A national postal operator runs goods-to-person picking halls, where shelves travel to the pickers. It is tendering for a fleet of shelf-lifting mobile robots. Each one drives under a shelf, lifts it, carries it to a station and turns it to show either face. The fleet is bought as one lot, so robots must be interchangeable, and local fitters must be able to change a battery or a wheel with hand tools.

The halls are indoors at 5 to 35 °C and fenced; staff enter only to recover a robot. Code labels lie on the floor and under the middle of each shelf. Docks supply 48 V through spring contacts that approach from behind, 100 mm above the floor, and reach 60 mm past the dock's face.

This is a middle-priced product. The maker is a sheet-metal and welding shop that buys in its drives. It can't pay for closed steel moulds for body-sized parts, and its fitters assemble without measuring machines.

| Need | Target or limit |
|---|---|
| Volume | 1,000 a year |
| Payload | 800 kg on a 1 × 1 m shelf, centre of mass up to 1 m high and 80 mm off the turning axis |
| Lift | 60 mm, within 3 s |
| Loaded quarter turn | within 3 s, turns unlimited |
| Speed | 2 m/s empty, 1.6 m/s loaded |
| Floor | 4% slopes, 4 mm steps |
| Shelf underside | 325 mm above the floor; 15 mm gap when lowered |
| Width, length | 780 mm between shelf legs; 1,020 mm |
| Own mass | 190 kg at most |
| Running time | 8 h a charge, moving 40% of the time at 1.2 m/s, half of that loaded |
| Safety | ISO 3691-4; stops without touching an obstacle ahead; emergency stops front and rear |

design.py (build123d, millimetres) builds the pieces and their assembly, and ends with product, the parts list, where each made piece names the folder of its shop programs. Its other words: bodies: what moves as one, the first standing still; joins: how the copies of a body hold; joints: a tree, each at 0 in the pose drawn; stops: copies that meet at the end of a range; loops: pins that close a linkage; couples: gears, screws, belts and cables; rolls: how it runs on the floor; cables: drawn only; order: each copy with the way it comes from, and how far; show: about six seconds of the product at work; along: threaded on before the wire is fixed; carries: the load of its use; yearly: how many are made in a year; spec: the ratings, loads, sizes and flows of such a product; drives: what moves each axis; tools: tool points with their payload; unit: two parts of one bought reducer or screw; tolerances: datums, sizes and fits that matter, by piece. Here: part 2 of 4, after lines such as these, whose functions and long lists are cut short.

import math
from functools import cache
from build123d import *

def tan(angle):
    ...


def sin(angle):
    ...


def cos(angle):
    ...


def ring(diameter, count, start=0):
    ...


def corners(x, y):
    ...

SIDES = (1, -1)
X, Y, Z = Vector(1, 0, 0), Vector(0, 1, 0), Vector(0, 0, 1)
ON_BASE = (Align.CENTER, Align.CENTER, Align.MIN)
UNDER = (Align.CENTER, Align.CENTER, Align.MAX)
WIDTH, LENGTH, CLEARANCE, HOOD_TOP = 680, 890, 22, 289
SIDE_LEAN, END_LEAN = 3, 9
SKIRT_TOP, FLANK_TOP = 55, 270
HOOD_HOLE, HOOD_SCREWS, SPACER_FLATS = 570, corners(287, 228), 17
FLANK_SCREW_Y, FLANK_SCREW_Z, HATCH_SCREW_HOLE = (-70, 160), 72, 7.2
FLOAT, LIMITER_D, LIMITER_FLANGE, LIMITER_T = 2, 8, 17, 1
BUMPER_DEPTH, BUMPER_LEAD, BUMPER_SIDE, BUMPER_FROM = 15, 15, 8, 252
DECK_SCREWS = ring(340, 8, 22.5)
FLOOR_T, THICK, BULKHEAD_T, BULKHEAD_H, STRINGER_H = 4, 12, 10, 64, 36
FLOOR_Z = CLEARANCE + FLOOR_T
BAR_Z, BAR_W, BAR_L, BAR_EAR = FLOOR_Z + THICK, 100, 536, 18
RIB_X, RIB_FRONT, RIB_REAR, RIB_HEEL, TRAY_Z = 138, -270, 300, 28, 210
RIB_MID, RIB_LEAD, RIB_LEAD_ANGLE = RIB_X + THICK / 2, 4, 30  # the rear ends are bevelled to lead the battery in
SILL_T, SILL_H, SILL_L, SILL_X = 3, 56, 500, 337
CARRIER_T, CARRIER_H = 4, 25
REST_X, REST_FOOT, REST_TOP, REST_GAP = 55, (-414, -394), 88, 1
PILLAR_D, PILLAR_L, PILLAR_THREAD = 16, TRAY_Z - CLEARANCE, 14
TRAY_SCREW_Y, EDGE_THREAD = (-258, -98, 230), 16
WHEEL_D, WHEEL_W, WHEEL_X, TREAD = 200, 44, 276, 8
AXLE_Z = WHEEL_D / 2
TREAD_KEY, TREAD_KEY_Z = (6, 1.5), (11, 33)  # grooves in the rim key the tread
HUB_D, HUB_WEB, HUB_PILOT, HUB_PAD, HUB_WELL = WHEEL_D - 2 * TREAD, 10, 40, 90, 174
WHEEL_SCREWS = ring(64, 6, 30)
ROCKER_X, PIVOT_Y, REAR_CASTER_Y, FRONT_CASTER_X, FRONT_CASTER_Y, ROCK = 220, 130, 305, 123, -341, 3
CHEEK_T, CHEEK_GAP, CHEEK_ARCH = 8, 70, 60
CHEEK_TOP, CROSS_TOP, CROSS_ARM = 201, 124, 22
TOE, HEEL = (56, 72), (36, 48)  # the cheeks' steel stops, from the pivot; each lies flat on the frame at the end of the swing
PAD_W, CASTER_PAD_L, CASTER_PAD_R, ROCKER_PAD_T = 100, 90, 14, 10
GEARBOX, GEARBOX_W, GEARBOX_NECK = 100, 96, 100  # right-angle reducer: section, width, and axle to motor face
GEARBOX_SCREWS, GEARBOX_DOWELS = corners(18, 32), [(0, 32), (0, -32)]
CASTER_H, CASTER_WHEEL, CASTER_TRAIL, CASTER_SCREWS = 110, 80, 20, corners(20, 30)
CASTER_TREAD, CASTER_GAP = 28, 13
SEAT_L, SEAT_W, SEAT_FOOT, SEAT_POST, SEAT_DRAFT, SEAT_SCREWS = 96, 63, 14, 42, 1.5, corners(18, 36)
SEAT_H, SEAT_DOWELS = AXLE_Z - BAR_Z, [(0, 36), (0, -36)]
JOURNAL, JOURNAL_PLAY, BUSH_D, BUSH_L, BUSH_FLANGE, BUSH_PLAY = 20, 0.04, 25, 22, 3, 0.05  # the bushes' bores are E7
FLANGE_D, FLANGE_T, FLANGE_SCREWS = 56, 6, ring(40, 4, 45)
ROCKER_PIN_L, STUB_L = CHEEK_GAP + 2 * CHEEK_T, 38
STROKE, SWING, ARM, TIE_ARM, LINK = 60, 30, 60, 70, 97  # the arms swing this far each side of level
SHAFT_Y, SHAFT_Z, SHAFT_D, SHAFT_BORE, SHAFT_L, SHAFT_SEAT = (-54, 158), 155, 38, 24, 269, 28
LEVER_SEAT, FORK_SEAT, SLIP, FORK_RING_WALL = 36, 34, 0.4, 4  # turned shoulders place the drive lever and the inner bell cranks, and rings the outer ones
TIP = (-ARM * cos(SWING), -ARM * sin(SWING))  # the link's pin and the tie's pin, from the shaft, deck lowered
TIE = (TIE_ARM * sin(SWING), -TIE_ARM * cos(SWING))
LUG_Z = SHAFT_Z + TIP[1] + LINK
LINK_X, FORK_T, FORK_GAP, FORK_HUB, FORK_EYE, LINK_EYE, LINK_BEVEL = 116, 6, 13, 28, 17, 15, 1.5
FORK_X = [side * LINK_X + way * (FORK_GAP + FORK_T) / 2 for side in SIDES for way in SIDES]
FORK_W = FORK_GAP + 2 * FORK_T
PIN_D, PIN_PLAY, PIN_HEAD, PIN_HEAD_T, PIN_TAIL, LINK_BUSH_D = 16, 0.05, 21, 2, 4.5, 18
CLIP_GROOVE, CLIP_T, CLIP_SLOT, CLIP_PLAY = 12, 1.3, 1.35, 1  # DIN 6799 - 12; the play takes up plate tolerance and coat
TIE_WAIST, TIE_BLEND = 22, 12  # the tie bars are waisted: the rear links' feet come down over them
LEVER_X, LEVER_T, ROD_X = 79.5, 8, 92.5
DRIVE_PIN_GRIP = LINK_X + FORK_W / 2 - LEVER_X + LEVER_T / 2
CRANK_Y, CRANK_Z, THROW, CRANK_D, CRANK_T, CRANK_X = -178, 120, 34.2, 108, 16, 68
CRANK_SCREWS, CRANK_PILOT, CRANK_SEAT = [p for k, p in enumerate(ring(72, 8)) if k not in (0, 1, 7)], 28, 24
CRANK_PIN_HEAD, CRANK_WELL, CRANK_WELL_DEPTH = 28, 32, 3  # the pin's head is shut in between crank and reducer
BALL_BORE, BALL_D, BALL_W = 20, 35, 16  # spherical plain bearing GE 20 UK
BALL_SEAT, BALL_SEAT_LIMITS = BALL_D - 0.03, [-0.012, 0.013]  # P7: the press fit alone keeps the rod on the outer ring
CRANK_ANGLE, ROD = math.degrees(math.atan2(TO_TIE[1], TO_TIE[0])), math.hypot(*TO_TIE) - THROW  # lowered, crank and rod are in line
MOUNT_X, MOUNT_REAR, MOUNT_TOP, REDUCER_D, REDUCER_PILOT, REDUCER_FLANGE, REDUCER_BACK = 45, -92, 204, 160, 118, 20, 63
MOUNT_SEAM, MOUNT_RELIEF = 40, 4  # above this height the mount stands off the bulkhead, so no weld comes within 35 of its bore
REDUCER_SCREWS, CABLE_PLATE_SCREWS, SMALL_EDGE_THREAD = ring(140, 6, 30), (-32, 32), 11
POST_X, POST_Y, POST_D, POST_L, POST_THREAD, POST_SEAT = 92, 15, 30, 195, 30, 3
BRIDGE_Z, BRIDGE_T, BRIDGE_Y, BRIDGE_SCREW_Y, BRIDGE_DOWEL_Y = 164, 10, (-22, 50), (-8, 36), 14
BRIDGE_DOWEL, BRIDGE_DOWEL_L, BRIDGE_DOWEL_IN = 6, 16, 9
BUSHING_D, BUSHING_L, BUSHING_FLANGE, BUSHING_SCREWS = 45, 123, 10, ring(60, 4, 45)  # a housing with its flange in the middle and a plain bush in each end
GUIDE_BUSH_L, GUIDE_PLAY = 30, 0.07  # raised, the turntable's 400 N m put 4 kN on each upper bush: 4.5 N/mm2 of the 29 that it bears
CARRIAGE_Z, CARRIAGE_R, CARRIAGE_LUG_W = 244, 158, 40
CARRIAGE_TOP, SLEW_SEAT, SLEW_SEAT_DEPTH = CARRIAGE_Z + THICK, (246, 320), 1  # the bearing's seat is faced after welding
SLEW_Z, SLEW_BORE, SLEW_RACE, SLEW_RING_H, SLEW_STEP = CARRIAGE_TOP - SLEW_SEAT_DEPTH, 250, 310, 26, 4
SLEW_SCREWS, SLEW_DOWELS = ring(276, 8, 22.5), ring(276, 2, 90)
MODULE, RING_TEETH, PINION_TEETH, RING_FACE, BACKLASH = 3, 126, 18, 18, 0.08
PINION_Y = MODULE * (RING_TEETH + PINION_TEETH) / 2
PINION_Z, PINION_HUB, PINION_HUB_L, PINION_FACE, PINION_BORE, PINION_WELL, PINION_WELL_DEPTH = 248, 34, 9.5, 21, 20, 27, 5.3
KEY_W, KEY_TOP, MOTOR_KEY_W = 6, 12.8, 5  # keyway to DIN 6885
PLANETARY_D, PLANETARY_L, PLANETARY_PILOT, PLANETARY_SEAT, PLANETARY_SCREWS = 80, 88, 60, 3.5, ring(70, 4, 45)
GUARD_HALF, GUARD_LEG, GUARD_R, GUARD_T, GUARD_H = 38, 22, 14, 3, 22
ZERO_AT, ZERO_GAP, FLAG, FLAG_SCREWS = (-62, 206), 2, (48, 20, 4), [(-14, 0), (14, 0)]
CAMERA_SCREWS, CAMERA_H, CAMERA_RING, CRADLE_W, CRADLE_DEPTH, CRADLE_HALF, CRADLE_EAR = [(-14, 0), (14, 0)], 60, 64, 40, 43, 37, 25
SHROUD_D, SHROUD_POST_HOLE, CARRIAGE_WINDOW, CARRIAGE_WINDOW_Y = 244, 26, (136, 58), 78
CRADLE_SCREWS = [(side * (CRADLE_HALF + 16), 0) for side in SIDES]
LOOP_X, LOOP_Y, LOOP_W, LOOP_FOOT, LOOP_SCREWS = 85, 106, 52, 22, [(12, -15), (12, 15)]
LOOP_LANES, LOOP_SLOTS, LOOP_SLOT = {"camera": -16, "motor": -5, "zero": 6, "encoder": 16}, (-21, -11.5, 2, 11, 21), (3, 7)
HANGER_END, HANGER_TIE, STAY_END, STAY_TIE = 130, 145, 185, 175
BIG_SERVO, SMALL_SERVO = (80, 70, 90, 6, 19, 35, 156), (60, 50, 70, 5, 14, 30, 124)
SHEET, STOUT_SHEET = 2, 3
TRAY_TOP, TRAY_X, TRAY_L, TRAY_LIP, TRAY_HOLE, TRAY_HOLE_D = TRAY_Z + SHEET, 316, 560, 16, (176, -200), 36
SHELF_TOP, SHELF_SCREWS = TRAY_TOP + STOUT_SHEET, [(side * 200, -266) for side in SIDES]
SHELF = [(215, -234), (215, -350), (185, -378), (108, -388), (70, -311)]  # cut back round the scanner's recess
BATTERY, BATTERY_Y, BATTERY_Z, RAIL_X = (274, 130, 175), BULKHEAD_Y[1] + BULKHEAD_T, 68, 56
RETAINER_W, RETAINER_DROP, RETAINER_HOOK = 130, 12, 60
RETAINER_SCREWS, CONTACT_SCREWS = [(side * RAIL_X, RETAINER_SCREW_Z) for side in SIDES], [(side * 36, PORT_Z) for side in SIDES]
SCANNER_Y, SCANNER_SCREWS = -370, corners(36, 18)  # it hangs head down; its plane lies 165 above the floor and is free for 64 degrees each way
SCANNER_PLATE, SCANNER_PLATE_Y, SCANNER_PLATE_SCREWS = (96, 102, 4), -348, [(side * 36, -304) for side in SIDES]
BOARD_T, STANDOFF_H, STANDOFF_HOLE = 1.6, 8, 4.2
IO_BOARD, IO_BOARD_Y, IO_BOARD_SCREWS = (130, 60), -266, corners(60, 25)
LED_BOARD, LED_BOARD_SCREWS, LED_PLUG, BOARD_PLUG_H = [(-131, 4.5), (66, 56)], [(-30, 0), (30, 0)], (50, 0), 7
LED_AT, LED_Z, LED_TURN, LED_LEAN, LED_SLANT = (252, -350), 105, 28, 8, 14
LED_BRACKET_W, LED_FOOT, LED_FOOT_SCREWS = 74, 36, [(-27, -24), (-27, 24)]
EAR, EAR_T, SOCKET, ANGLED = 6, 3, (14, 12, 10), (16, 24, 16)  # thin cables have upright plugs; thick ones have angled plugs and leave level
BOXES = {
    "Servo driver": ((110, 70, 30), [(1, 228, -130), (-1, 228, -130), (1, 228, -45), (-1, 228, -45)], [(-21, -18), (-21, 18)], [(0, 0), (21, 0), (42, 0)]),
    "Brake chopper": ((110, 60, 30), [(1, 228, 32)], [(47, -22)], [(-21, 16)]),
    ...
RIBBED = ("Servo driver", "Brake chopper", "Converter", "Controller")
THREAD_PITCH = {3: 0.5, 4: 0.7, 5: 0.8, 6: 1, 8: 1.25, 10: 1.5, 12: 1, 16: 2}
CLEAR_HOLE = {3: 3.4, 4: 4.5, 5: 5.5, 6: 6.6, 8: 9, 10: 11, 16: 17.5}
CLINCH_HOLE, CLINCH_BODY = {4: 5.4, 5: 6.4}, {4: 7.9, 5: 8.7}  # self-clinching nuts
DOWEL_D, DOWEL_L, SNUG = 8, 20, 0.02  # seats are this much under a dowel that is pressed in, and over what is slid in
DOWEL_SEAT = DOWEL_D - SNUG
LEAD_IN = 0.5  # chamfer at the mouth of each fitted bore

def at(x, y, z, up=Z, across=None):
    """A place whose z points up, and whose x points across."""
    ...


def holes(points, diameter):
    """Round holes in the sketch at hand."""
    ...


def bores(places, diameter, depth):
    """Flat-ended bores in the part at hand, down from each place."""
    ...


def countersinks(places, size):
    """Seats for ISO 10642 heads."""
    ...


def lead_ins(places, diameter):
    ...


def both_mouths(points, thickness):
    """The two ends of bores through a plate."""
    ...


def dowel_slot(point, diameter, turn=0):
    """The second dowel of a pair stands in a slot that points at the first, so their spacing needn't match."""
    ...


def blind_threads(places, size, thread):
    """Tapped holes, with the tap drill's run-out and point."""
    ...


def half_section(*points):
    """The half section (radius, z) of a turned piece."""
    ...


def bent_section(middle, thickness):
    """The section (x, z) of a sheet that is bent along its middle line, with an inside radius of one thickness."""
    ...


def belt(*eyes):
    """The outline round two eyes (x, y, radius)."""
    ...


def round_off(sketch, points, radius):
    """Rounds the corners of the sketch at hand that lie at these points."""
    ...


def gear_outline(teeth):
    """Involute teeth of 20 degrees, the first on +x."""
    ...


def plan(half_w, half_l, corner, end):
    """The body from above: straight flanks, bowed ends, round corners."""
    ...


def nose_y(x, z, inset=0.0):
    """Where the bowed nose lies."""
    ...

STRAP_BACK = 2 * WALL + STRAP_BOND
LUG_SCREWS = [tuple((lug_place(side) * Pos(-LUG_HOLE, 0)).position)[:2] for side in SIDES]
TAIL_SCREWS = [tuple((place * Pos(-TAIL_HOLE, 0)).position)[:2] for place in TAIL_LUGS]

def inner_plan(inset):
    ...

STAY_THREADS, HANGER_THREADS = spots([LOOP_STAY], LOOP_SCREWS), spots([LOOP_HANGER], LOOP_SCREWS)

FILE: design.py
@cache
def make_nose_rest():
    """Drawn in the robot's y and z; it reaches over the bumper's carrier and backs the chin of the nose against a kick."""
    beak = [(round(nose_y(REST_X + FLOOR_T / 2, z, STRAP_BACK + REST_GAP), 1), z) for z in (REST_TOP, SKIRT_TOP + 2)]
    with BuildPart() as rest:
        with BuildSketch() as outline:
            Polygon(*[(y, FLOOR_Z) for y in REST_FOOT], (REST_FOOT[1], SKIRT_TOP), (REST_FOOT[0], REST_TOP), *beak, (REST_FOOT[0], beak[1][1]), align=None)
            round_off(outline, [*beak, (REST_FOOT[0], REST_TOP), (REST_FOOT[0], beak[1][1])], 2)
        extrude(amount=FLOOR_T)
    return rest.part


def make_reducer_mount():
    """Drawn round the crank's axis."""
    front, rear, foot, top = RIB_FRONT + BULKHEAD_T - CRANK_Y, MOUNT_REAR - CRANK_Y, FLOOR_Z - CRANK_Z, MOUNT_TOP - CRANK_Z
    with BuildPart() as mount:
        with BuildSketch() as outline:
            Polygon((front, foot), (rear, foot), (rear, top), (front + MOUNT_RELIEF, top), (front + MOUNT_RELIEF, foot + MOUNT_SEAM + MOUNT_RELIEF), (front, foot + MOUNT_SEAM), align=None)
            round_off(outline, [(rear, top), (front + MOUNT_RELIEF, top)], 36)
            holes([(0, 0)], REDUCER_PILOT)
            holes(REDUCER_SCREWS, 10)
        extrude(amount=THICK)
        lead_ins([at(0, 0, 0, up=-Z)], REDUCER_PILOT)
        blind_threads([at(u, top, THICK / 2, up=Y) for u in CABLE_PLATE_SCREWS], 5, SMALL_EDGE_THREAD)
    return mount.part


SILL_HOLES = [(y, (FLANK_SCREW_Z - FLOOR_Z) / cos(SIDE_LEAN) - 0.35) for y in FLANK_SCREW_Y]


@cache
def make_sill():
    with BuildPart() as sill:
        with BuildSketch() as outline:
            Rectangle(SILL_L, SILL_H, align=(Align.CENTER, Align.MIN))
            fillet(outline.vertices().group_by(Axis.Y)[-1], 10)
            holes(SILL_HOLES, CLINCH_HOLE[5])
        extrude(amount=SILL_T)
    return sill.part


@cache
def make_bumper_carrier():
    with BuildPart() as carrier:
        with BuildSketch():
            add(plan(*inner_plan(BUMPER_DEPTH)))
            add(plan(*inner_plan(BUMPER_DEPTH + CARRIER_T)), mode=Mode.SUBTRACT)
            with Locations((0, BUMPER_FROM)):
                Rectangle(WIDTH, LENGTH, align=(Align.CENTER, Align.MIN), mode=Mode.INTERSECT)
        extrude(amount=CARRIER_H)
    return carrier.part


@cache
def make_pillar():
    with BuildPart() as pillar:
        Cylinder(PILLAR_D / 2, PILLAR_L, align=ON_BASE)
        blind_threads([Pos(Z=PILLAR_L)], 6, PILLAR_THREAD)
    return pillar.part


# ================================================================ rockers and wheels
def stop_face(pivot, way, reaches):
    """The ends of a stop on a cheek, to one side of its pivot."""
    return [(pivot + way * reach, AXLE_Z + (reach * sin(ROCK) - SEAT_H) / cos(ROCK)) for reach in reaches]


@cache
def make_side_cheek():
    """Drawn in the robot's y and z: over the reducer, down to its toe, past the pivot to its heel, and back to the caster."""
    seat, caster = AXLE_Z + GEARBOX / 2 + ROCKER_PAD_T, CASTER_H + ROCKER_PAD_T
    throat, back = (PIVOT_Y - TOE[1], seat), [(REAR_CASTER_Y - 55, 154), (PIVOT_Y + 10, 158), (78, CHEEK_TOP), (28, CHEEK_TOP)]
    arch = [(PIVOT_Y - TOE[0] + 14, CHEEK_ARCH), (PIVOT_Y + HEEL[0] - 14, CHEEK_ARCH)]
    with BuildPart() as cheek:
        with BuildSketch() as outline:
            Polygon((-44, seat), throat, *stop_face(PIVOT_Y, -1, TOE[::-1]), *arch, *stop_face(PIVOT_Y, 1, HEEL), (REAR_CASTER_Y - 52, caster), (REAR_CASTER_Y + 40, caster),
                    (REAR_CASTER_Y + 40, caster + 12), *back, (-44, seat + 12), align=None)
            round_off(outline, back, 30)
            round_off(outline, [throat, *arch], 7)
            holes([(PIVOT_Y + 60, 114)], 40)
            holes([(PIVOT_Y, AXLE_Z)], JOURNAL)
            holes([(PIVOT_Y + u, AXLE_Z + v) for u, v in FLANGE_SCREWS], 5)
        extrude(amount=CHEEK_T)
        lead_ins(both_mouths([(PIVOT_Y, AXLE_Z)], CHEEK_T), JOURNAL)
    return cheek.part


@cache
def make_cross_cheek():
    """Drawn in the robot's x and z. It stays low under the scanner: its arms pass beside the casters' plates, and the pads are let into them."""
    end, step = FRONT_CASTER_X + 40, FRONT_CASTER_X - CASTER_PAD_L / 2 - 0.2
    arch, throat = (HEEL[0] - 14, CHEEK_ARCH), (step + 4, CASTER_H - CROSS_ARM)
    half = [arch, *stop_face(0, 1, HEEL), throat, (end, throat[1]), (end, CASTER_H), (step, CASTER_H), (step, CASTER_H + ROCKER_PAD_T), (30, CROSS_TOP)]
    with BuildPart() as cheek:
        with BuildSketch() as outline:
            Polygon(*half, *[(-x, z) for x, z in half[::-1]], align=None)
            round_off(outline, [(side * x, z) for x, z in (arch, throat) for side in SIDES], 10)
            holes([(0, AXLE_Z)], JOURNAL)
            holes([(u, AXLE_Z + v) for u, v in FLANGE_SCREWS], 5)
        extrude(amount=CHEEK_T)
        lead_ins(both_mouths([(0, AXLE_Z)], CHEEK_T), JOURNAL)
    return cheek.part


@cache
def make_drive_pad():
    with BuildPart() as pad:
        with BuildSketch():
            RectangleRounded(PAD_W, GEARBOX, 5)
            holes(GEARBOX_SCREWS, CLEAR_HOLE[10])
            holes(GEARBOX_DOWELS, DOWEL_SEAT)
        extrude(amount=ROCKER_PAD_T)
        lead_ins(both_mouths(GEARBOX_DOWELS, ROCKER_PAD_T), DOWEL_SEAT)
    return pad.part


@cache
def make_caster_pad():
    with BuildPart() as pad:
        with BuildSketch():
            RectangleRounded(PAD_W, CASTER_PAD_L, CASTER_PAD_R)
            holes(CASTER_SCREWS, CLEAR_HOLE[8])
        extrude(amount=ROCKER_PAD_T)
    return pad.part


def seat_casting(side_stock=0.0, foot_stock=0.0):
    """The pivot seat as cast, standing on its foot, with the pivot along x."""
    top = SEAT_H + SEAT_POST / 2
    with BuildPart(mode=Mode.PRIVATE) as seat:
        with BuildSketch(Plane.YZ) as outline:
            root = (SEAT_POST / 2 + (top - SEAT_FOOT) * tan(SEAT_DRAFT), SEAT_FOOT + 2)
            half = [(SEAT_L / 2 + foot_stock * tan(SEAT_DRAFT), -foot_stock), (SEAT_L / 2 - root[1] * tan(SEAT_DRAFT), root[1]), root, (root[0] - (top - root[1]) * tan(SEAT_DRAFT), top)]
            Polygon(*half, *[(-y, z) for y, z in half[::-1]], align=None)
            round_off(outline, [(side * y, z) for y, z in half[1:] for side in SIDES], 3)
        extrude(amount=SEAT_W / 2 + side_stock, both=True)
    return seat.part


@cache
def make_pivot_seat():
    with BuildPart() as seat:
        add(seat_casting())
        bores([at(SEAT_W / 2, 0, SEAT_H, up=X)], BUSH_D, SEAT_W)
        lead_ins([at(side * SEAT_W / 2, 0, SEAT_H, up=X * side) for side in SIDES], BUSH_D)
        bores([(x, y, SEAT_FOOT + 2) for x, y in SEAT_SCREWS], CLEAR_HOLE[10], SEAT_FOOT + 2)
        bores([(x, y, SEAT_FOOT + 10) for x, y in SEAT_SCREWS], 18, 10)  # spot faces
        bores([(*SEAT_DOWELS[0], SEAT_FOOT + 2)], DOWEL_D + SNUG, SEAT_FOOT + 2)
        lead_ins([at(*SEAT_DOWELS[0], 0, up=-Z)], DOWEL_D + SNUG)
        extrude(dowel_slot(SEAT_DOWELS[1], DOWEL_D, 90), amount=SEAT_FOOT + 2, dir=Z, mode=Mode.SUBTRACT)
    return seat.part


def flanged_pin(length):
    """A journal that its bore alone locates, on a flange that four screws in clearance holes hold; the flange's seat is at z = 0."""
    r = (JOURNAL - JOURNAL_PLAY) / 2
    with BuildPart() as pin:
        revolve(half_section((0, FLANGE_T), (FLANGE_D / 2 - 0.5, FLANGE_T), (FLANGE_D / 2, FLANGE_T - 0.5), (FLANGE_D / 2, 0), (r - 0.4, 0), (r - 0.4, -2), (r, -2),
                             (r, 1 - length), (r - 1, -length), (0, -length)), Axis.Z)
        bores([(x, y, FLANGE_T) for x, y in FLANGE_SCREWS], CLEAR_HOLE[5], FLANGE_T)
    return pin.part


@cache
def make_rocker_pin():
    return flanged_pin(ROCKER_PIN_L)


HUB_FLOOR = HUB_WEB - 3.5
HUB_INSIDE = [(HUB_WELL / 2, WHEEL_W), (HUB_WELL / 2 - 2, HUB_FLOOR + 4), (HUB_WELL / 2 - 6, HUB_FLOOR), (HUB_PAD / 2 + 3, HUB_FLOOR), (HUB_PAD / 2, HUB_WEB)]  # as cast
HUB_RIM = [(HUB_D / 2, 0), *[(HUB_D / 2 - deep * TREAD_KEY[1], z + way * TREAD_KEY[0] / 2) for z in TREAD_KEY_Z for way, deep in ((-1, 0), (-1, 1), (1, 1), (1, 0))], (HUB_D / 2, WHEEL_W)]


@cache
def make_wheel_hub():
    with BuildPart() as hub:
        revolve(half_section((HUB_PILOT / 2, 0.8), (HUB_PILOT / 2 + 0.8, 0), *HUB_RIM, *HUB_INSIDE, (HUB_PILOT / 2, HUB_WEB)), Axis.Z)
        bores([(x, y, HUB_WEB) for x, y in WHEEL_SCREWS], CLEAR_HOLE[8], HUB_WEB)
    return hub.part


@cache
def make_tyre():
    with BuildPart() as tyre:
        revolve(half_section((WHEEL_D / 2, 0), (WHEEL_D / 2, WHEEL_W), *HUB_RIM[::-1]), Axis.Z)
        fillet([edge for edge in tyre.edges().filter_by(GeomType.CIRCLE) if edge.radius > HUB_D / 2 + 1], 4)
    return tyre.part


# ================================================================ lift
SHAFT_STEPS = [(FORK_SEAT, SHAFT_L / 2), (LEVER_SEAT, LINK_X - FORK_W / 2), (SHAFT_D, LEVER_X - LEVER_T / 2)]  # diameter, and how far it reaches from the middle


@cache
def make_lift_shaft():
    with BuildPart() as shaft:
        for diameter, reach in SHAFT_STEPS:
            Cylinder(diameter / 2, 2 * reach)
        rims = shaft.edges().filter_by(GeomType.CIRCLE).sort_by(Axis.Z)
        chamfer([rims[0], rims[-1]], LEAD_IN)
        Cylinder(SHAFT_BORE / 2, SHAFT_L, mode=Mode.SUBTRACT)
        ends = [at(0, 0, side * SHAFT_L / 2, up=Z * side) for side in SIDES]
        bores(ends, BUSH_D, SHAFT_SEAT)
        lead_ins(ends, BUSH_D)
    return shaft.part


def lever(seat, thickness, *pins):
    """A plate on the lift shaft with an eye at each pin."""
    with BuildPart() as plate:
        with BuildSketch():
            for x, y in pins:
                add(belt((0, 0, FORK_HUB), (x, y, FORK_EYE)))
            holes([(0, 0)], seat + SLIP)
            holes(pins, PIN_D)
        extrude(amount=thickness)
        lead_ins(both_mouths(pins, thickness), PIN_D)
    return plate.part


@cache
def make_bell_crank():
    return lever(FORK_SEAT, FORK_T, TIP, TIE)


def make_drive_lever():
    return lever(LEVER_SEAT, LEVER_T, TIE)


@cache
def make_fork_ring():
    """Keeps the two bell cranks of a fork apart and square while they are welded."""
    with BuildPart() as spacer:
        Cylinder((FORK_SEAT + SLIP) / 2 + FORK_RING_WALL, FORK_GAP)
        Cylinder((FORK_SEAT + SLIP) / 2, FORK_GAP, mode=Mode.SUBTRACT)
    return spacer.part


@cache
def make_stub_shaft():
    return flanged_pin(STUB_L)


def bar_link(length, first_eye=LINK_EYE, first_bore=LINK_BUSH_D, bevel=0):
    with BuildPart() as link:
        extrude(belt((0, 0, first_eye), (length, 0, LINK_EYE)), amount=THICK, dir=Z)
        if bevel:
            chamfer(link.edges().filter_by(Plane.XY), bevel)
        bores([(0, 0, THICK)], first_bore, THICK)
        bores([(length, 0, THICK)], LINK_BUSH_D, THICK)
        lead_ins(both_mouths([(0, 0)], THICK)[:2 if first_bore == LINK_BUSH_D else 1], first_bore)
        lead_ins(both_mouths([(length, 0)], THICK), LINK_BUSH_D)
    return link.part


@cache
def make_lift_link():
    """Its bevels lead it into the forks."""
    return bar_link(LINK, bevel=LINK_BEVEL)


@cache
def make_tie_bar():
    length = SHAFT_Y[1] - SHAFT_Y[0]
    eyes = [(0, 0), (length, 0)]
    with BuildPart() as bar:
        with BuildSketch() as outline:
            Rectangle(length, TIE_WAIST, align=(Align.MIN, Align.CENTER))
            with Locations(*eyes):
                Circle(LINK_EYE)
            fillet(outline.vertices().filter_by_position(Axis.X, 0, length), TIE_BLEND)
            holes(eyes, LINK_BUSH_D)
        extrude(amount=THICK)
        lead_ins(both_mouths(eyes, THICK), LINK_BUSH_D)
    return bar.part


def make_connecting_rod():
    return bar_link(ROD, 25, BALL_SEAT)


def clevis_pin(grip):
    """A headed pin with a groove for its clip; the head's seat is at z = 0."""
    r, groove = (PIN_D - PIN_PLAY) / 2, -grip - CLIP_PLAY
    with BuildPart() as pin:
        revolve(half_section((0, PIN_HEAD_T), (PIN_HEAD / 2, PIN_HEAD_T), (PIN_HEAD / 2, 0), (r - 0.3, 0), (r - 0.3, -1.3), (r, -1.3), (r, groove), (CLIP_GROOVE / 2, groove),
                             (CLIP_GROOVE / 2, groove - CLIP_SLOT), (r, groove - CLIP_SLOT), (r, 0.8 - grip - PIN_TAIL), (r - 0.8, -grip - PIN_TAIL), (0, -grip - PIN_TAIL)), Axis.Z)
    return pin.part


@cache
def make_link_pin():
    return clevis_pin(FORK_W)


def make_drive_pin():
    return clevis_pin(DRIVE_PIN_GRIP)


CRANK_SINK = 8.5  # counterbores keep the screw heads clear of the rod


def make_crank():
    with BuildPart() as crank:
        Cylinder(CRANK_D / 2, CRANK_T, align=ON_BASE)
        chamfer(crank.edges().filter_by(GeomType.CIRCLE).sort_by(Axis.Z)[-1], 1)
        bores([(0, 0, CRANK_T)], CRANK_PILOT, CRANK_T)
        bores([(THROW, 0, CRANK_T)], CRANK_SEAT, CRANK_T)
        lead_ins([at(0, 0, 0, up=-Z)], CRANK_PILOT)
        bores([(THROW, 0, CRANK_WELL_DEPTH)], CRANK_WELL, CRANK_WELL_DEPTH)
        lead_ins([at(THROW, 0, CRANK_WELL_DEPTH, up=-Z)], CRANK_SEAT)
        bores([(x, y, CRANK_T) for x, y in CRANK_SCREWS], CLEAR_HOLE[8], CRANK_T)
        bores([(x, y, CRANK_T) for x, y in CRANK_SCREWS], 15, CRANK_SINK)
    return crank.part


CRANK_PIN_STEP = ROD_X - BALL_W / 2 - CRANK_X
CRANK_PIN_L, CRANK_PIN_BACK, CRANK_PIN_PRESS, CRANK_PIN_THREAD = CRANK_PIN_STEP + BALL_W - 0.2, 0.2, 0.06, 14
CRANK_PIN_RELIEF = CRANK_WELL_DEPTH + 1.3  # the seat is ground from here on, to H7/v6: the press fit alone holds the pin square


def make_crank_pin():
    seat, journal = (CRANK_SEAT + CRANK_PIN_PRESS) / 2, (BALL_BORE - 0.01) / 2
    with BuildPart() as pin:
        revolve(half_section((0, CRANK_PIN_BACK), (CRANK_PIN_HEAD / 2, CRANK_PIN_BACK), (CRANK_PIN_HEAD / 2, CRANK_WELL_DEPTH),
                             (seat - 0.3, CRANK_WELL_DEPTH), (seat - 0.3, CRANK_PIN_RELIEF), (seat, CRANK_PIN_RELIEF), (seat, CRANK_PIN_STEP - 0.5),
                             (seat - 0.5, CRANK_PIN_STEP), (journal - 0.3, CRANK_PIN_STEP), (journal - 0.3, CRANK_PIN_STEP + 1.3), (journal, CRANK_PIN_STEP + 1.3),
                             (journal, CRANK_PIN_L - 0.8), (journal - 0.8, CRANK_PIN_L), (0, CRANK_PIN_L)), Axis.Z)
        blind_threads([Pos(Z=CRANK_PIN_L)], 6, CRANK_PIN_THREAD)
    return pin.part


POST_HOLES = [(side * POST_X, POST_Y) for side in SIDES]
BRIDGE_THREADS = [(x + u, y + v) for x, y in POST_HOLES for u, v in BUSHING_SCREWS]
BRIDGE_SCREWS = [(side * RIB_MID, y) for side in SIDES for y in BRIDGE_SCREW_Y]
BRIDGE_DOWELS = [(side * RIB_MID, BRIDGE_DOWEL_Y) for side in SIDES]


def make_bridge():
    """Its bores locate the guide bushings, and two dowels locate it on the ribs."""
    with BuildPart() as bridge:
        with BuildSketch():
            with Locations((0, sum(BRIDGE_Y) / 2)):
                RectangleRounded(2 * (RIB_MID + 10), BRIDGE_Y[1] - BRIDGE_Y[0], 5)
            holes(POST_HOLES, BUSHING_D + SNUG)
            holes(BRIDGE_THREADS, 6)
            holes(BRIDGE_SCREWS, CLEAR_HOLE[6])
            holes(CAMERA_SCREWS, CLEAR_HOLE[4])
            holes(BRIDGE_DOWELS[:1], BRIDGE_DOWEL + SNUG)
            add(dowel_slot(BRIDGE_DOWELS[1], BRIDGE_DOWEL), mode=Mode.SUBTRACT)
        extrude(amount=BRIDGE_T)
        lead_ins([(x, y, BRIDGE_T) for x, y in POST_HOLES], BUSHING_D + SNUG)
    return bridge.part


@cache
def make_guide_post():
    with BuildPart() as post:
        revolve(half_section((0, 0), (POST_D / 2 - 0.5, 0), (POST_D / 2, -0.5), (POST_D / 2, 1.5 - POST_L), (POST_D / 2 - 1.5, -POST_L), (0, -POST_L)), Axis.Z)
        blind_threads([Pos()], 16, POST_THREAD)
    return post.part


PLANETARY_HOLES = [(u, PINION_Y + v) for u, v in PLANETARY_SCREWS]


def carriage_outline():
    with BuildSketch(mode=Mode.PRIVATE) as outline:
        Circle(CARRIAGE_R)
        RectangleRounded(2 * (max(FORK_X) + 9), 2 * (SHAFT_Y[1] + TIP[0] + 28), 12)
        ear = [(50, PINION_Y + 41), (ZERO_AT[0] - 20, PINION_Y + 41)]
        Polygon((70, 120), *ear, (ZERO_AT[0] - 40, 120), align=None)
        round_off(outline, ear, 25)
        holes([(0, 0)], CAMERA_RING + 4)
        holes([(0, PINION_Y)], PINION_HUB + 4)
        with Locations(*[(0, side * CARRIAGE_WINDOW_Y) for side in SIDES]):
            RectangleRounded(*CARRIAGE_WINDOW, 22, mode=Mode.SUBTRACT)
        holes([ZERO_AT], 12.5)
        holes(POST_HOLES, CLEAR_HOLE[16])
    return outline.face()


def make_carriage_plate():
    """Underneath, seats locate the posts and the reducer; on top, a faced ring carries the slewing bearing."""
    seat = THICK - SLEW_SEAT_DEPTH
    with BuildPart() as plate:
        extrude(carriage_outline(), amount=THICK, dir=Z)
        with BuildSketch(Plane.XY.offset(seat)):
            Circle(SLEW_SEAT[1] / 2)
            holes([(0, 0)], SLEW_SEAT[0])
        extrude(amount=SLEW_SEAT_DEPTH, mode=Mode.SUBTRACT)
        for points, diameter in ((SLEW_SCREWS, 8), (HANGER_THREADS, 4), (SLEW_DOWELS, DOWEL_SEAT), (CRADLE_SCREWS, CLEAR_HOLE[4]), (PLANETARY_HOLES, CLEAR_HOLE[6])):
            bores([(x, y, THICK) for x, y in points], diameter, THICK)
        countersinks([(x, y, THICK) for x, y in PLANETARY_HOLES], 6)
        lead_ins([(x, y, seat) for x, y in SLEW_DOWELS], DOWEL_SEAT)
        for points, diameter, depth in (([(0, PINION_Y)], PLANETARY_PILOT, PLANETARY_SEAT), (POST_HOLES, POST_D + SNUG, POST_SEAT)):
            mouths = [at(x, y, 0, up=-Z) for x, y in points]
            bores(mouths, diameter, depth)
            lead_ins(mouths, diameter)
    return plate.part


def make_pinion_guard():
    """Keeps fingers out of the mesh when the deck is raised."""
    with BuildPart() as guard:
        with BuildSketch():
            with BuildLine():
                FilletPolyline((GUARD_HALF, -GUARD_LEG), (GUARD_HALF, GUARD_HALF), (-GUARD_HALF, GUARD_HALF), (-GUARD_HALF, -GUARD_LEG), radius=GUARD_R)
            trace(line_width=GUARD_T)
        extrude(amount=GUARD_H, dir=Z)
    return guard.part


def make_camera_shroud():
    """Closes the carriage inside the slewing bearing, round the upward camera."""
    with BuildPart() as shroud:
        with BuildSketch():
            Circle(SHROUD_D / 2)
            holes([(0, 0)], CAMERA_RING + 2)
            holes(POST_HOLES, SHROUD_POST_HOLE)
            holes(CRADLE_SCREWS, CLEAR_HOLE[4])
        extrude(amount=SHEET)
    return shroud.part


@cache
def make_carriage_lug():
    rise = CARRIAGE_Z - LUG_Z
    with BuildPart() as lug:
        with BuildSketch():
            with BuildLine():
                Polyline((FORK_EYE, 0), (CARRIAGE_LUG_W / 2, rise), (-CARRIAGE_LUG_W / 2, rise), (-FORK_EYE, 0))
                ThreePointArc((-FORK_EYE, 0), (0, -FORK_EYE), (FORK_EYE, 0))
            make_face()
            holes([(0, 0)], PIN_D)
        extrude(amount=FORK_T)
        lead_ins(both_mouths([(0, 0)], FORK_T), PIN_D)
    return lug.part


PINION_L = PINION_HUB_L + PINION_FACE


def make_pinion():
    with BuildPart() as pinion:
        Cylinder(PINION_HUB / 2, PINION_HUB_L, align=ON_BASE)
        extrude(Pos(Z=PINION_HUB_L) * gear_outline(PINION_TEETH), amount=PINION_FACE, dir=Z)
        bores([(0, 0, PINION_L)], PINION_BORE, PINION_L)
        bores([(0, 0, PINION_L)], PINION_WELL, PINION_WELL_DEPTH)
        lead_ins([at(0, 0, 0, up=-Z)], PINION_BORE)
        Box(KEY_TOP, KEY_W, PINION_L, align=(Align.MIN, Align.CENTER, Align.MIN), mode=Mode.SUBTRACT)
    return pinion.part


# ================================================================ trays, brackets and boards
def box_screws(side):
    """Where the boxes of one tray are screwed down: outward and lengthwise."""
    return [(x + way * (size[0] / 2 + EAR), y) for size, places, *_ in BOXES.values() for s, x, y in places if s == side for way in SIDES]


TRAY = [(RIB_X, SHEET / 2), (TRAY_X, SHEET / 2), (TRAY_X, TRAY_LIP)]


def tray_nuts(side):
    return [(x, side * y) for x, y in box_screws(side) + SHELF_SCREWS[:1] + TAIL_SCREWS[:1]]


def tray(side):
    """Lies over a rocker, guards its wheel and spreads the drivers' heat. Its x points outward, so the one on -x is turned half round."""
    with BuildPart() as sheet:
        extrude(bent_section(TRAY, SHEET), amount=TRAY_L / 2, both=True)
        bores([(x, y, SHEET) for x, y in tray_nuts(side)], CLINCH_HOLE[4], SHEET)
        bores([(RIB_MID, side * y, SHEET) for y in TRAY_SCREW_Y] + [(x, y, SHEET) for x, y in HOOD_SCREWS[:2]], CLEAR_HOLE[6], SHEET)
        bores([(TRAY_HOLE[0], side * TRAY_HOLE[1], SHEET)], TRAY_HOLE_D, SHEET)
    return sheet.part


def make_power_tray():
    return tray(1)


def make_signal_tray():
    return tray(-1)


IO_STANDOFFS = [(x, IO_BOARD_Y + y) for x, y in IO_BOARD_SCREWS]


def make_front_shelf():
    with BuildPart() as shelf:
        with BuildSketch() as outline:
            Polygon(*[(-x, y) for x, y in SHELF], *SHELF[::-1], align=None)
            fillet(outline.vertices(), 6)
            holes([(side * RIB_MID, TRAY_SCREW_Y[0]) for side in SIDES], CLEAR_HOLE[6])
            holes(SHELF_SCREWS, CLEAR_HOLE[4])
            holes(SCANNER_PLATE_SCREWS, 4)
            holes(LUG_SCREWS, CLINCH_HOLE[5])
            holes(IO_STANDOFFS, STANDOFF_HOLE)
        extrude(amount=STOUT_SHEET)
    return shelf.part


SCANNER_HOLES = [(x, SCANNER_Y + y) for x, y in SCANNER_SCREWS]


def make_scanner_plate():
    """The scanner hangs from it; the two slide in through the window, and its tail is screwed to the shelf."""
    with BuildPart() as plate:
        with BuildSketch():
            with Locations((0, SCANNER_PLATE_Y)):
                RectangleRounded(*SCANNER_PLATE[:2], 5)
            holes(SCANNER_HOLES + SCANNER_PLATE_SCREWS, CLEAR_HOLE[4])
        extrude(amount=SCANNER_PLATE[2])
        countersinks([(x, y, SCANNER_PLATE[2]) for x, y in SCANNER_HOLES], 4)
    return plate.part


def loop_line(height):
    return [(LOOP_FOOT, SHEET / 2), (SHEET / 2, SHEET / 2), (SHEET / 2, height)]


def loop_guide(height, tie):
    """An angle that the cable loops lie against; their ties pass through the slots."""
    with BuildPart() as guide:
        extrude(bent_section(loop_line(height), SHEET), amount=LOOP_W / 2, both=True)
        bores([(x, y, SHEET) for x, y in LOOP_SCREWS], CLEAR_HOLE[4], SHEET)
        with BuildSketch(Plane.YZ):
            with Locations(*tie):
                SlotOverall(*LOOP_SLOT[::-1], rotation=90)
        extrude(amount=SHEET, mode=Mode.SUBTRACT)
    return guide.part


def make_loop_stay():
    return loop_guide(STAY_END - BAR_Z, [(y, STAY_TIE - BAR_Z) for y in LOOP_SLOTS])


def make_loop_hanger():
    return loop_guide(CARRIAGE_Z - HANGER_END, [(-y, CARRIAGE_Z - HANGER_TIE) for y in LOOP_SLOTS])

CABLE_PLATE = [(-150, SHEET / 2), (82, SHEET / 2), (82, -16)]


def make_cable_plate():
    """Covers the lift motor and the crank; the cables that cross over them are tied to it."""
    with BuildPart() as plate:
        extrude(bent_section(CABLE_PLATE, SHEET), amount=44, both=True)
        bores([(0, y, SHEET) for y in CABLE_PLATE_SCREWS], CLEAR_HOLE[5], SHEET)
        with BuildSketch():
            with Locations((-85, 0)), GridLocations(45, 22, 3, 4):
                SlotOverall(12, 4)
        extrude(amount=SHEET, mode=Mode.SUBTRACT)
    return plate.part


CRADLE_HALF_LINE = [(CRADLE_HALF, SHEET / 2), (CRADLE_HALF, CRADLE_DEPTH + SHEET / 2), (CRADLE_HALF + CRADLE_EAR, CRADLE_DEPTH + SHEET / 2)]
CRADLE = [(-x, z) for x, z in CRADLE_HALF_LINE[::-1]] + CRADLE_HALF_LINE


def make_camera_cradle():
    with BuildPart() as cradle:
        extrude(bent_section(CRADLE, SHEET), amount=CRADLE_W / 2, both=True)
        bores([(x, y, SHEET) for x, y in CAMERA_SCREWS], CLEAR_HOLE[4], SHEET)
        bores([(x, y, CRADLE_DEPTH + SHEET) for x, y in CRADLE_SCREWS], CLINCH_HOLE[4], SHEET)
    return cradle.part


RETAINER_TOP = BATTERY[2] + SHEET / 2
RETAINER = [(-SHEET / 2, -RETAINER_DROP), (-SHEET / 2, RETAINER_TOP), (RETAINER_HOOK, RETAINER_TOP)]


def make_battery_retainer():
    """From the rails' ends up the battery's back and over its top; x points to the nose."""
    with BuildPart() as retainer:
        extrude(bent_section(RETAINER, SHEET), amount=RETAINER_W / 2, both=True)
        bores([at(0, x, z - BATTERY_Z, up=X) for x, z in RETAINER_SCREWS], CLEAR_HOLE[5], SHEET)
        seats = [at(0, x, z - BATTERY_Z, up=X) for x, z in CONTACT_SCREWS]
        bores(seats, CLEAR_HOLE[3], SHEET)
        countersinks(seats, 3)
    return retainer.part


LED_RISE = (LED_Z - FLOOR_Z - (STANDOFF_H - SHEET) * sin(LED_LEAN)) / cos(LED_LEAN)
LED_FACE = Rot(Y=-LED_LEAN) * at(0, 0, LED_RISE, up=X)  # on the bracket's leg, which leans as the lens does
LED_KNEE = -SHEET / 2 * (1 / cos(LED_LEAN) + tan(LED_LEAN))
LED_BRACKET = [(-LED_FOOT, SHEET / 2), (LED_KNEE, SHEET / 2), (LED_KNEE - (LED_RISE + 15) * sin(LED_LEAN), SHEET / 2 + (LED_RISE + 15) * cos(LED_LEAN))]
LED_SEATS = [LED_FACE * Rot(Z=turn) for turn in (LED_SLANT, 180 - LED_SLANT)]
LED_STANDOFFS = [seat * Pos(x, y) for seat in LED_SEATS for x, y in LED_BOARD_SCREWS]


@cache
def make_light_bracket():
    """It has a pair of holes for the right board's standoffs, and a pair for the left one's."""
    with BuildPart() as bracket:
        extrude(bent_section(LED_BRACKET, SHEET), amount=LED_BRACKET_W / 2, both=True)
        bores([(x, y, SHEET) for x, y in LED_FOOT_SCREWS], CLEAR_HOLE[4], SHEET)
        bores(LED_STANDOFFS, STANDOFF_HOLE, SHEET)
    return bracket.part


def bare_board(outline, screws):
    with BuildPart() as board:
        with BuildSketch():
            Polygon(*outline, align=None)
            holes(screws, 3.2)
        extrude(amount=BOARD_T)
    return board.part


LED_OUTLINE = [(x, -y) for x, y in LED_BOARD] + LED_BOARD[::-1]
IO_OUTLINE = [(u * IO_BOARD[0] / 2, v * IO_BOARD[1] / 2) for u, v in ((1, 1), (-1, 1), (-1, -1), (1, -1))]


@cache
def make_light_board():
    return bare_board(LED_OUTLINE, LED_BOARD_SCREWS)


def make_io_board():
    return bare_board(IO_OUTLINE, IO_BOARD_SCREWS)


# ================================================================ bought parts
@cache
def make_screw(name):
    """ISO 4762, 7380 and 10642 socket screws, by their names."""
    standard, size = name.split(" M")
    d, length = map(int, size.split("x"))
    shank = [(0, -length), (d / 2 - 0.4, -length), (d / 2, 0.4 - length)]
    if standard == "ISO4762":
        head, top, key = {3: 5.5, 4: 7, 5: 8.5, 6: 10, 8: 13, 10: 16, 16: 24}[d] / 2, d, {3: 2.5, 4: 3, 5: 4, 6: 5, 8: 6, 10: 8, 16: 14}[d]
        outline = [(d / 2, 0), (head, 0), (head, 0.9 * d), (head - 0.1 * d, d)]
    elif standard == "ISO7380":
        head, top, key = {4: 7.6, 5: 9.5, 6: 10.5}[d] / 2, 0.55 * d, {4: 2.5, 5: 3, 6: 4}[d]
        outline = [(d / 2, 0), (head, 0), (head, 0.15 * top), (0.8 * head, 0.6 * top), (0.48 * head, top)]
    else:
        top, key = 0, {3: 2, 4: 2.5, 5: 3, 6: 4, 8: 5}[d]
        outline = [(d / 2, -0.62 * d), (1.12 * d, 0)]
    with BuildPart() as screw:
        revolve(half_section(*shank, *outline, (0, top)), Axis.Z)
        with BuildSketch(Plane.XY.offset(top)):
            RegularPolygon(key / 2, 6, major_radius=False)
        extrude(amount=-0.42 * d, mode=Mode.SUBTRACT)
    return screw.part


@cache
def make_sleeve(bore, outside, length):
    """Washers, plain bushes, standoffs: from z = 0 upward."""
    with BuildPart() as sleeve:
        Cylinder(outside / 2, length, align=ON_BASE)
        bores([(0, 0, length)], bore, length)
    return sleeve.part


@cache
def make_limiter(bore, length):
    """A flanged sleeve that takes its screw's load, so that the cover can creep under the flange; that lies on z = 0."""
    with BuildPart() as limiter:
        Cylinder(LIMITER_FLANGE / 2, LIMITER_T, align=ON_BASE)
        Cylinder(LIMITER_D / 2, length, align=UNDER)
        bores([(0, 0, LIMITER_T)], bore, length + LIMITER_T)
    return limiter.part


@cache
def make_nut(bore, flats, height):
    with BuildPart() as nut:
        with BuildSketch():
            RegularPolygon(flats / 2, 6, major_radius=False)
            holes([(0, 0)], bore)
        extrude(amount=height)
    return nut.part


@cache
def make_clinch_nut(size):
    """Its body stands on z = 0, its shank is in the sheet below."""
    shank, body = CLINCH_HOLE[size] / 2, CLINCH_BODY[size] / 2
    with BuildPart() as nut:
        revolve(half_section((size / 2, -0.9), (shank, -0.9), (shank, 0), (body, 0), (body, 2), (size / 2, 2)), Axis.Z)
    return nut.part


@cache
def make_dowel(diameter=DOWEL_D, length=DOWEL_L):
    with BuildPart() as dowel:
        Cylinder(diameter / 2, length, align=ON_BASE)
        chamfer(dowel.edges().filter_by(GeomType.CIRCLE), diameter / 10)
    return dowel.part


@cache
def make_clip():
    with BuildPart() as clip:
        with BuildSketch():
            Circle(11.5)
            holes([(0, 0)], CLIP_GROOVE)
            Rectangle(12, 10.4, align=(Align.MIN, Align.CENTER), mode=Mode.SUBTRACT)
        extrude(amount=CLIP_T)
    return clip.part


@cache
def make_flanged_bush():
    seat, bore = BUSH_D / 2 + 0.015, (JOURNAL + BUSH_PLAY) / 2
    with BuildPart() as bush:
        revolve(half_section((bore, BUSH_FLANGE - 0.5), (bore + 0.5, BUSH_FLANGE), (15, BUSH_FLANGE), (16, BUSH_FLANGE - 1), (16, 0), (seat, 0), (seat, 0.8 - BUSH_L), (seat - 0.5, -BUSH_L),
                             (bore, -BUSH_L)), Axis.Z)
    return bush.part


BALL_SPHERE = 29


def make_ball_inner():
    with BuildPart() as inner:
        Sphere(BALL_SPHERE / 2 - 0.02)
        Box(BALL_D, BALL_D, BALL_W, mode=Mode.INTERSECT)
        Cylinder(BALL_BORE / 2, BALL_W, mode=Mode.SUBTRACT)
    return inner.part


def make_ball_outer():
    with BuildPart() as outer:
        Cylinder(BALL_D / 2, THICK)
        Sphere(BALL_SPHERE / 2 + 0.02, mode=Mode.SUBTRACT)
    return outer.part


RUN = 0.05  # gap round the turning part of a bought unit
SERVO_FLANGE_T, SERVO_PLUG, SERVO_PLUGS = 10, (16, 20), {"power": (44, 0.35), "encoder": (14, 0.15)}  # from the rear end, and height over the motor's size


def servo_screws(servo):
    return ring(servo[2], 4, 45)


def rotor_section(servo, gap=0.0):
    size, _, _, _, shaft, reach, length = servo
    return half_section((0, reach), (shaft / 2 + gap, reach), (shaft / 2 + gap, gap - 22), (0.26 * size + gap, gap - 22), (0.26 * size + gap, -0.55 * length - gap),
                        (6 + gap, -0.55 * length - gap), (6 + gap, 12 - length - gap), (0, 12 - length - gap))


@cache
def make_servo_stator(servo):
    """Flange at z = 0, plugs on +y; the rear holds the brake and the encoder."""
    size, pilot, _, screw, _, _, length = servo
    with BuildPart() as stator:
        with BuildSketch():
            RectangleRounded(size, size, 5)
            holes(servo_screws(servo), CLEAR_HOLE[screw])
        extrude(amount=-SERVO_FLANGE_T)
        with BuildSketch(Plane.XY.offset(-SERVO_FLANGE_T)):
            Rectangle(size, size)
            with Locations(*corners(size / 2, size / 2)):
                RectangleRounded(29, 29, 5, mode=Mode.SUBTRACT)
        extrude(amount=SERVO_FLANGE_T + 28 - length)
        with BuildSketch(Plane.XY.offset(28 - length)):
            RegularPolygon(size / 2 - 3, 8, major_radius=False, rotation=22.5)
            with Locations(*corners(size / 2, size / 2)):
                RectangleRounded(29, 29, 5, mode=Mode.SUBTRACT)
        extrude(amount=-28)
        Cylinder(pilot / 2 - 0.015, 3, align=ON_BASE)
        for z, height in SERVO_PLUGS.values():
            with Locations(at(0, size / 2 + height * size, z - length, up=Y)):
                Box(*SERVO_PLUG, height * size + 4, align=UNDER)
        revolve(rotor_section(servo, RUN), Axis.Z, mode=Mode.SUBTRACT)
    return stator.part


@cache
def make_servo_rotor(servo):
    with BuildPart() as rotor:
        revolve(rotor_section(servo), Axis.Z)
        with Locations((0, 0, 7)):  # parallel key
            Box(servo[4] / 2 + 2, MOTOR_KEY_W, servo[5] - 9, align=(Align.MIN, Align.CENTER, Align.MIN))
    return rotor.part


def input_section(servo, length, gap=0.0):
    """A reducer's input: the keyed hub for the motor shaft with its bearing, and the pinion shaft beyond it."""
    hub, reach = servo[4] / 2 + 6 + gap, servo[5]
    return half_section((0, 5 - gap), (hub, 5 - gap), (hub, 20 - gap), (hub + 4, 20 - gap), (hub + 4, 28 + gap), (hub, 28 + gap), (hub, reach + 4 + gap), (7 + gap, reach + 4 + gap), (7 + gap, length + gap), (0, length + gap))


@cache
def make_reducer_input(servo, length):
    with BuildPart() as shaft:
        revolve(input_section(servo, length), Axis.Z)
        bores([(0, 0, servo[5] + 1)], servo[4], servo[5])
        Box(servo[4] / 2 + 2.3, MOTOR_KEY_W, servo[5] + 1, align=(Align.MIN, Align.CENTER, Align.MIN), mode=Mode.SUBTRACT)
    return shaft.part


def motor_seat(place, servo, length):
    """Cuts the motor's pilot, its threads and the input's room into the reducer at hand."""
    add(place * revolve(input_section(servo, length, RUN), Axis.Z, mode=Mode.PRIVATE), mode=Mode.SUBTRACT)
    bores([place * Pos(Z=5)], servo[1], 5)
    bores([place * Pos(x, y, 14) for x, y in servo_screws(servo)], servo[3], 14)


def tapped(size, places, depth, pitch=None):
    """The threads of a bought unit, down from each place."""
    return [{"male": False, "d": size, "pitch": pitch or THREAD_PITCH[size], "from": list(p.position), "to": list((p * Pos(Z=-depth)).position)} for p in places]


def motor_threads(place, servo):
    return tapped(servo[3], [place * Pos(x, y, 14) for x, y in servo_screws(servo)], 14)


WHEEL_FACE = WHEEL_X - ROCKER_X
WHEEL_MOTOR_SEAT, WHEEL_INPUT_L = at(0, -GEARBOX_NECK, 0, up=Y, across=-X), GEARBOX_NECK - 23
GEARBOX_THREADS = [at(x, y, side * GEARBOX / 2, up=Z * side) for side in SIDES for x, y in GEARBOX_SCREWS]


def wheel_output_section(gap=0.0):
    """Along z, from the reducer's middle: the shaft in its taper roller bearings, the wheel flange and its pilot."""
    flange = WHEEL_FACE - 18
    return half_section((0, -38 - gap), (22 + gap, -38 - gap), (22 + gap, 18 - gap), (28 + gap, 18 - gap), (28 + gap, 28 + gap), (22 + gap, 28 + gap), (22 + gap, flange - gap), (40 + gap, flange - gap),
                        (40 + gap, WHEEL_FACE), (HUB_PILOT / 2 - 0.02, WHEEL_FACE), (HUB_PILOT / 2 - 0.02, WHEEL_FACE + 5), (HUB_PILOT / 2 - 1, WHEEL_FACE + 6), (0, WHEEL_FACE + 6))


@cache
def make_wheel_reducer():
    """Output on +x, motor on -y; it has the same holes above and below, and so serves both sides."""
    with BuildPart() as housing:
        Box(GEARBOX_W, GEARBOX, GEARBOX)
        chamfer(housing.edges().filter_by(Axis.X), 5)
        with Locations(WHEEL_MOTOR_SEAT):
            Cylinder(37, GEARBOX_NECK - GEARBOX / 2, align=ON_BASE)
            Box(BIG_SERVO[0], BIG_SERVO[0], 20, align=ON_BASE)
        add(Rot(Y=90) * revolve(wheel_output_section(RUN), Axis.Z, mode=Mode.PRIVATE), mode=Mode.SUBTRACT)
        motor_seat(WHEEL_MOTOR_SEAT, BIG_SERVO, WHEEL_INPUT_L)
        bores(GEARBOX_THREADS, 10, 18)
        bores([at(x, y, side * GEARBOX / 2, up=Z * side) for side in SIDES for x, y in GEARBOX_DOWELS], DOWEL_D + 0.04, 12)
    return housing.part


WHEEL_THREADS = [Pos(x, y, WHEEL_FACE) for x, y in WHEEL_SCREWS]


@cache
def make_wheel_output():
    with BuildPart() as output:
        revolve(wheel_output_section(), Axis.Z)
        bores(WHEEL_THREADS, 8, 16)
    return output.part


LIFT_FACE = CRANK_X - MOUNT_X
LIFT_MOTOR_SEAT, LIFT_INPUT_L = Pos(Z=-REDUCER_BACK), REDUCER_BACK - 4
CRANK_THREADS = [Pos(x, y, LIFT_FACE) for x, y in CRANK_SCREWS]


def lift_output_section(gap=0.0):
    return half_section((0, -14 - gap), (52 + gap, -14 - gap), (52 + gap, gap - 2), (48 + gap, gap - 2), (48 + gap, LIFT_FACE),
                        (CRANK_PILOT / 2 - 0.02, LIFT_FACE), (CRANK_PILOT / 2 - 0.02, LIFT_FACE + 5), (CRANK_PILOT / 2 - 0.8, LIFT_FACE + 6), (0, LIFT_FACE + 6))


def make_lift_reducer():
    """The flange's seat is at z = 0, the output on +z."""
    with BuildPart() as housing:
        pilot = REDUCER_PILOT / 2 - 0.03
        revolve(half_section((0, -43), (pilot, -43), (pilot, -REDUCER_FLANGE), (REDUCER_D / 2, -REDUCER_FLANGE), (REDUCER_D / 2, 0), (pilot, 0), (pilot, 17), (pilot - 1, 18), (0, 18)), Axis.Z)
        with Locations(LIFT_MOTOR_SEAT):
            Box(BIG_SERVO[0], BIG_SERVO[0], 20, align=ON_BASE)
        revolve(lift_output_section(RUN), Axis.Z, mode=Mode.SUBTRACT)
        motor_seat(LIFT_MOTOR_SEAT, BIG_SERVO, LIFT_INPUT_L)
        bores(REDUCER_SCREWS, CLEAR_HOLE[10], REDUCER_FLANGE)
    return housing.part


def make_lift_output():
    with BuildPart() as output:
        revolve(lift_output_section(), Axis.Z)
        bores(CRANK_THREADS, 8, 16)
        add(LIFT_MOTOR_SEAT * revolve(input_section(BIG_SERVO, LIFT_INPUT_L, 0.3), Axis.Z, mode=Mode.PRIVATE), mode=Mode.SUBTRACT)
    return output.part


TURN_MOTOR_SEAT, TURN_INPUT_L = Pos(Z=-PLANETARY_L), PLANETARY_L - 36
TURN_SHOULDER, TURN_SHAFT_END = PINION_Z - CARRIAGE_Z, 29


def turn_output_section(gap=0.0):
    """The planet carrier, the shaft in its two taper roller bearings, and the pinion's seat."""
    shaft = PINION_BORE / 2 - 0.005
    return half_section((0, -44 - gap), (27 + gap, -44 - gap), (27 + gap, gap - 32), (15 + gap, gap - 32), (15 + gap, TURN_SHOULDER), (shaft, TURN_SHOULDER),
                        (shaft, TURN_SHAFT_END - 0.5), (shaft - 0.5, TURN_SHAFT_END), (0, TURN_SHAFT_END))


def make_turn_reducer():
    with BuildPart() as housing:
        Cylinder(PLANETARY_D / 2, PLANETARY_L - 20, align=UNDER)
        Cylinder(PLANETARY_PILOT / 2 - 0.02, 3, align=ON_BASE)
        with Locations(TURN_MOTOR_SEAT):
            Box(SMALL_SERVO[0], SMALL_SERVO[0], 20, align=ON_BASE)
        revolve(turn_output_section(RUN), Axis.Z, mode=Mode.SUBTRACT)
        motor_seat(TURN_MOTOR_SEAT, SMALL_SERVO, TURN_INPUT_L)
        bores(PLANETARY_SCREWS, 6, 12)
    return housing.part


def make_turn_output():
    """With its parallel key."""
    with BuildPart() as output:
        revolve(turn_output_section(), Axis.Z)
        with Locations((0, 0, TURN_SHOULDER + 1.5)):
            Box(KEY_TOP - 0.3, KEY_W - 0.02, 22, align=(Align.MIN, Align.CENTER, Align.MIN))
        bores([(0, 0, TURN_SHAFT_END)], 6, 16)
        add(TURN_MOTOR_SEAT * revolve(input_section(SMALL_SERVO, TURN_INPUT_L, 0.3), Axis.Z, mode=Mode.PRIVATE), mode=Mode.SUBTRACT)
    return output.part


SLEW_TOP, SLEW_SINK = SLEW_RING_H + SLEW_STEP, 8


def race_section(gap):
    r = SLEW_RACE / 2 + gap
    return half_section((SLEW_BORE / 2, 0), (r, 0), (r, 10), (r + 5, 15), (r, 20), (r, SLEW_RING_H + 10 * (gap > 0)), (SLEW_BORE / 2, SLEW_RING_H + 10 * (gap > 0)))


def make_slew_inner():
    with BuildPart() as inner:
        revolve(race_section(0), Axis.Z)
        bores([(x, y, SLEW_RING_H) for x, y in SLEW_SCREWS], CLEAR_HOLE[8], SLEW_RING_H)
        bores([(x, y, SLEW_RING_H) for x, y in SLEW_SCREWS], 15, SLEW_SINK)
        bores([(x, y, 12) for x, y in SLEW_DOWELS], DOWEL_D + 0.04, 12)
    return inner.part


DECK_THREADS = [Pos(x, y, SLEW_TOP) for x, y in DECK_SCREWS]


def make_slew_outer():
    rim = MODULE * RING_TEETH / 2 - 7
    with BuildPart() as outer:
        with Locations((0, 0, SLEW_STEP)):
            Cylinder(rim, SLEW_RING_H, align=ON_BASE)
        bores([(0, 0, SLEW_TOP)], SLEW_BORE + 10, SLEW_TOP)
        revolve(race_section(RUN), Axis.Z, mode=Mode.SUBTRACT)
        bores(DECK_THREADS, 8, 16)
        extrude(Pos(Z=SLEW_STEP) * Face(gear_outline(RING_TEETH).outer_wire(), [Wire.make_circle(rim)]), amount=RING_FACE, dir=Z)
    return outer.part


@cache
def make_bushing():
    with BuildPart() as bushing:
        with BuildSketch():
            RectangleRounded(58, 58, 6)
            holes(BUSHING_SCREWS, CLEAR_HOLE[6])
        extrude(amount=BUSHING_FLANGE)
        with Locations((0, 0, BUSHING_FLANGE / 2)):
            Cylinder(BUSHING_D / 2, BUSHING_L)
            Cylinder((POST_D + GUIDE_PLAY) / 2, BUSHING_L, mode=Mode.SUBTRACT)
            Cylinder(POST_D / 2 + 1, BUSHING_L - 2 * GUIDE_BUSH_L, mode=Mode.SUBTRACT)
    return bushing.part


CASTER_THREADS = [Pos(x, y, CASTER_H) for x, y in CASTER_SCREWS]


def kingpin_section(gap=0.0):
    top = CASTER_H - 10
    return half_section((0, top), (10 + gap, top), (10 + gap, top - 6 + gap), (20 + gap, top - 6 + gap), (20 + gap, top - 11 - gap), (0, top - 11 - gap))


@cache
def make_caster_plate():
    with BuildPart() as plate:
        with BuildSketch(Plane.XY.offset(CASTER_H)):
            RectangleRounded(64, 84, 8)
            holes(CASTER_SCREWS, 8)
        extrude(amount=-10)
        revolve(kingpin_section(), Axis.Z)
    return plate.part


@cache
def make_caster_fork():
    with BuildPart() as fork:
        with Locations((0, 0, CASTER_H - 10 - RUN)):
            Cylinder(32, 16, align=UNDER)
        with BuildSketch(Plane.YZ):
            Polygon((-24, CASTER_H - 25), (CASTER_TRAIL - 14, CASTER_WHEEL / 2 - 4), (CASTER_TRAIL + 14, CASTER_WHEEL / 2), (27, CASTER_H - 25), align=None)
            with Locations((CASTER_TRAIL, CASTER_WHEEL / 2)):
                Circle(15)
            holes([(CASTER_TRAIL, CASTER_WHEEL / 2)], 12 + 2 * RUN)
        extrude(amount=6.4, both=True)
        revolve(kingpin_section(RUN), Axis.Z, mode=Mode.SUBTRACT)
    return fork.part


@cache
def make_caster_wheels():
    r, inner, outer = CASTER_WHEEL / 2, CASTER_GAP / 2, CASTER_GAP / 2 + CASTER_TREAD
    half = [(6, inner), (r - 2, inner), (r, inner + 2), (r, outer - 3), (r - 3, outer), (r - 9, outer), (r - 10, outer - 3), (9, outer - 3), (9, outer), (0, outer)]
    with BuildPart() as wheels:
        revolve(half_section(*half, *[(x, -z) for x, z in half[::-1]]), Axis.Z)
    return wheels.part


@cache
def make_box(name):
    """A bought box with an ear at each end and its plugs on top."""
    (length, width, height), _, sockets, angled = BOXES[name]
    with BuildPart() as box:
        with BuildSketch():
            RectangleRounded(length + 4 * EAR, min(width, 40), 4)
            holes([(side * (length / 2 + EAR), 0) for side in SIDES], CLEAR_HOLE[4])
        extrude(amount=EAR_T)
        with BuildSketch():
            RectangleRounded(length, width, 3)
        extrude(amount=height)
        if name in RIBBED:  # cooling ribs
            with Locations((-43, 0, height)), GridLocations(6, 0, 3, 1):
                Box(3, width - 12, 10, mode=Mode.SUBTRACT)
        for x, y, size in [(*point, SOCKET) for point in sockets] + [(*point, ANGLED) for point in angled]:
            with Locations((x, y, height)):
                Box(*size, align=ON_BASE)
    return box.part


# angled plugs on the battery's back, behind the hatch: the middle (x, z), and the way that the cable leaves
BATTERY_PLUG = (16, 16, 24)
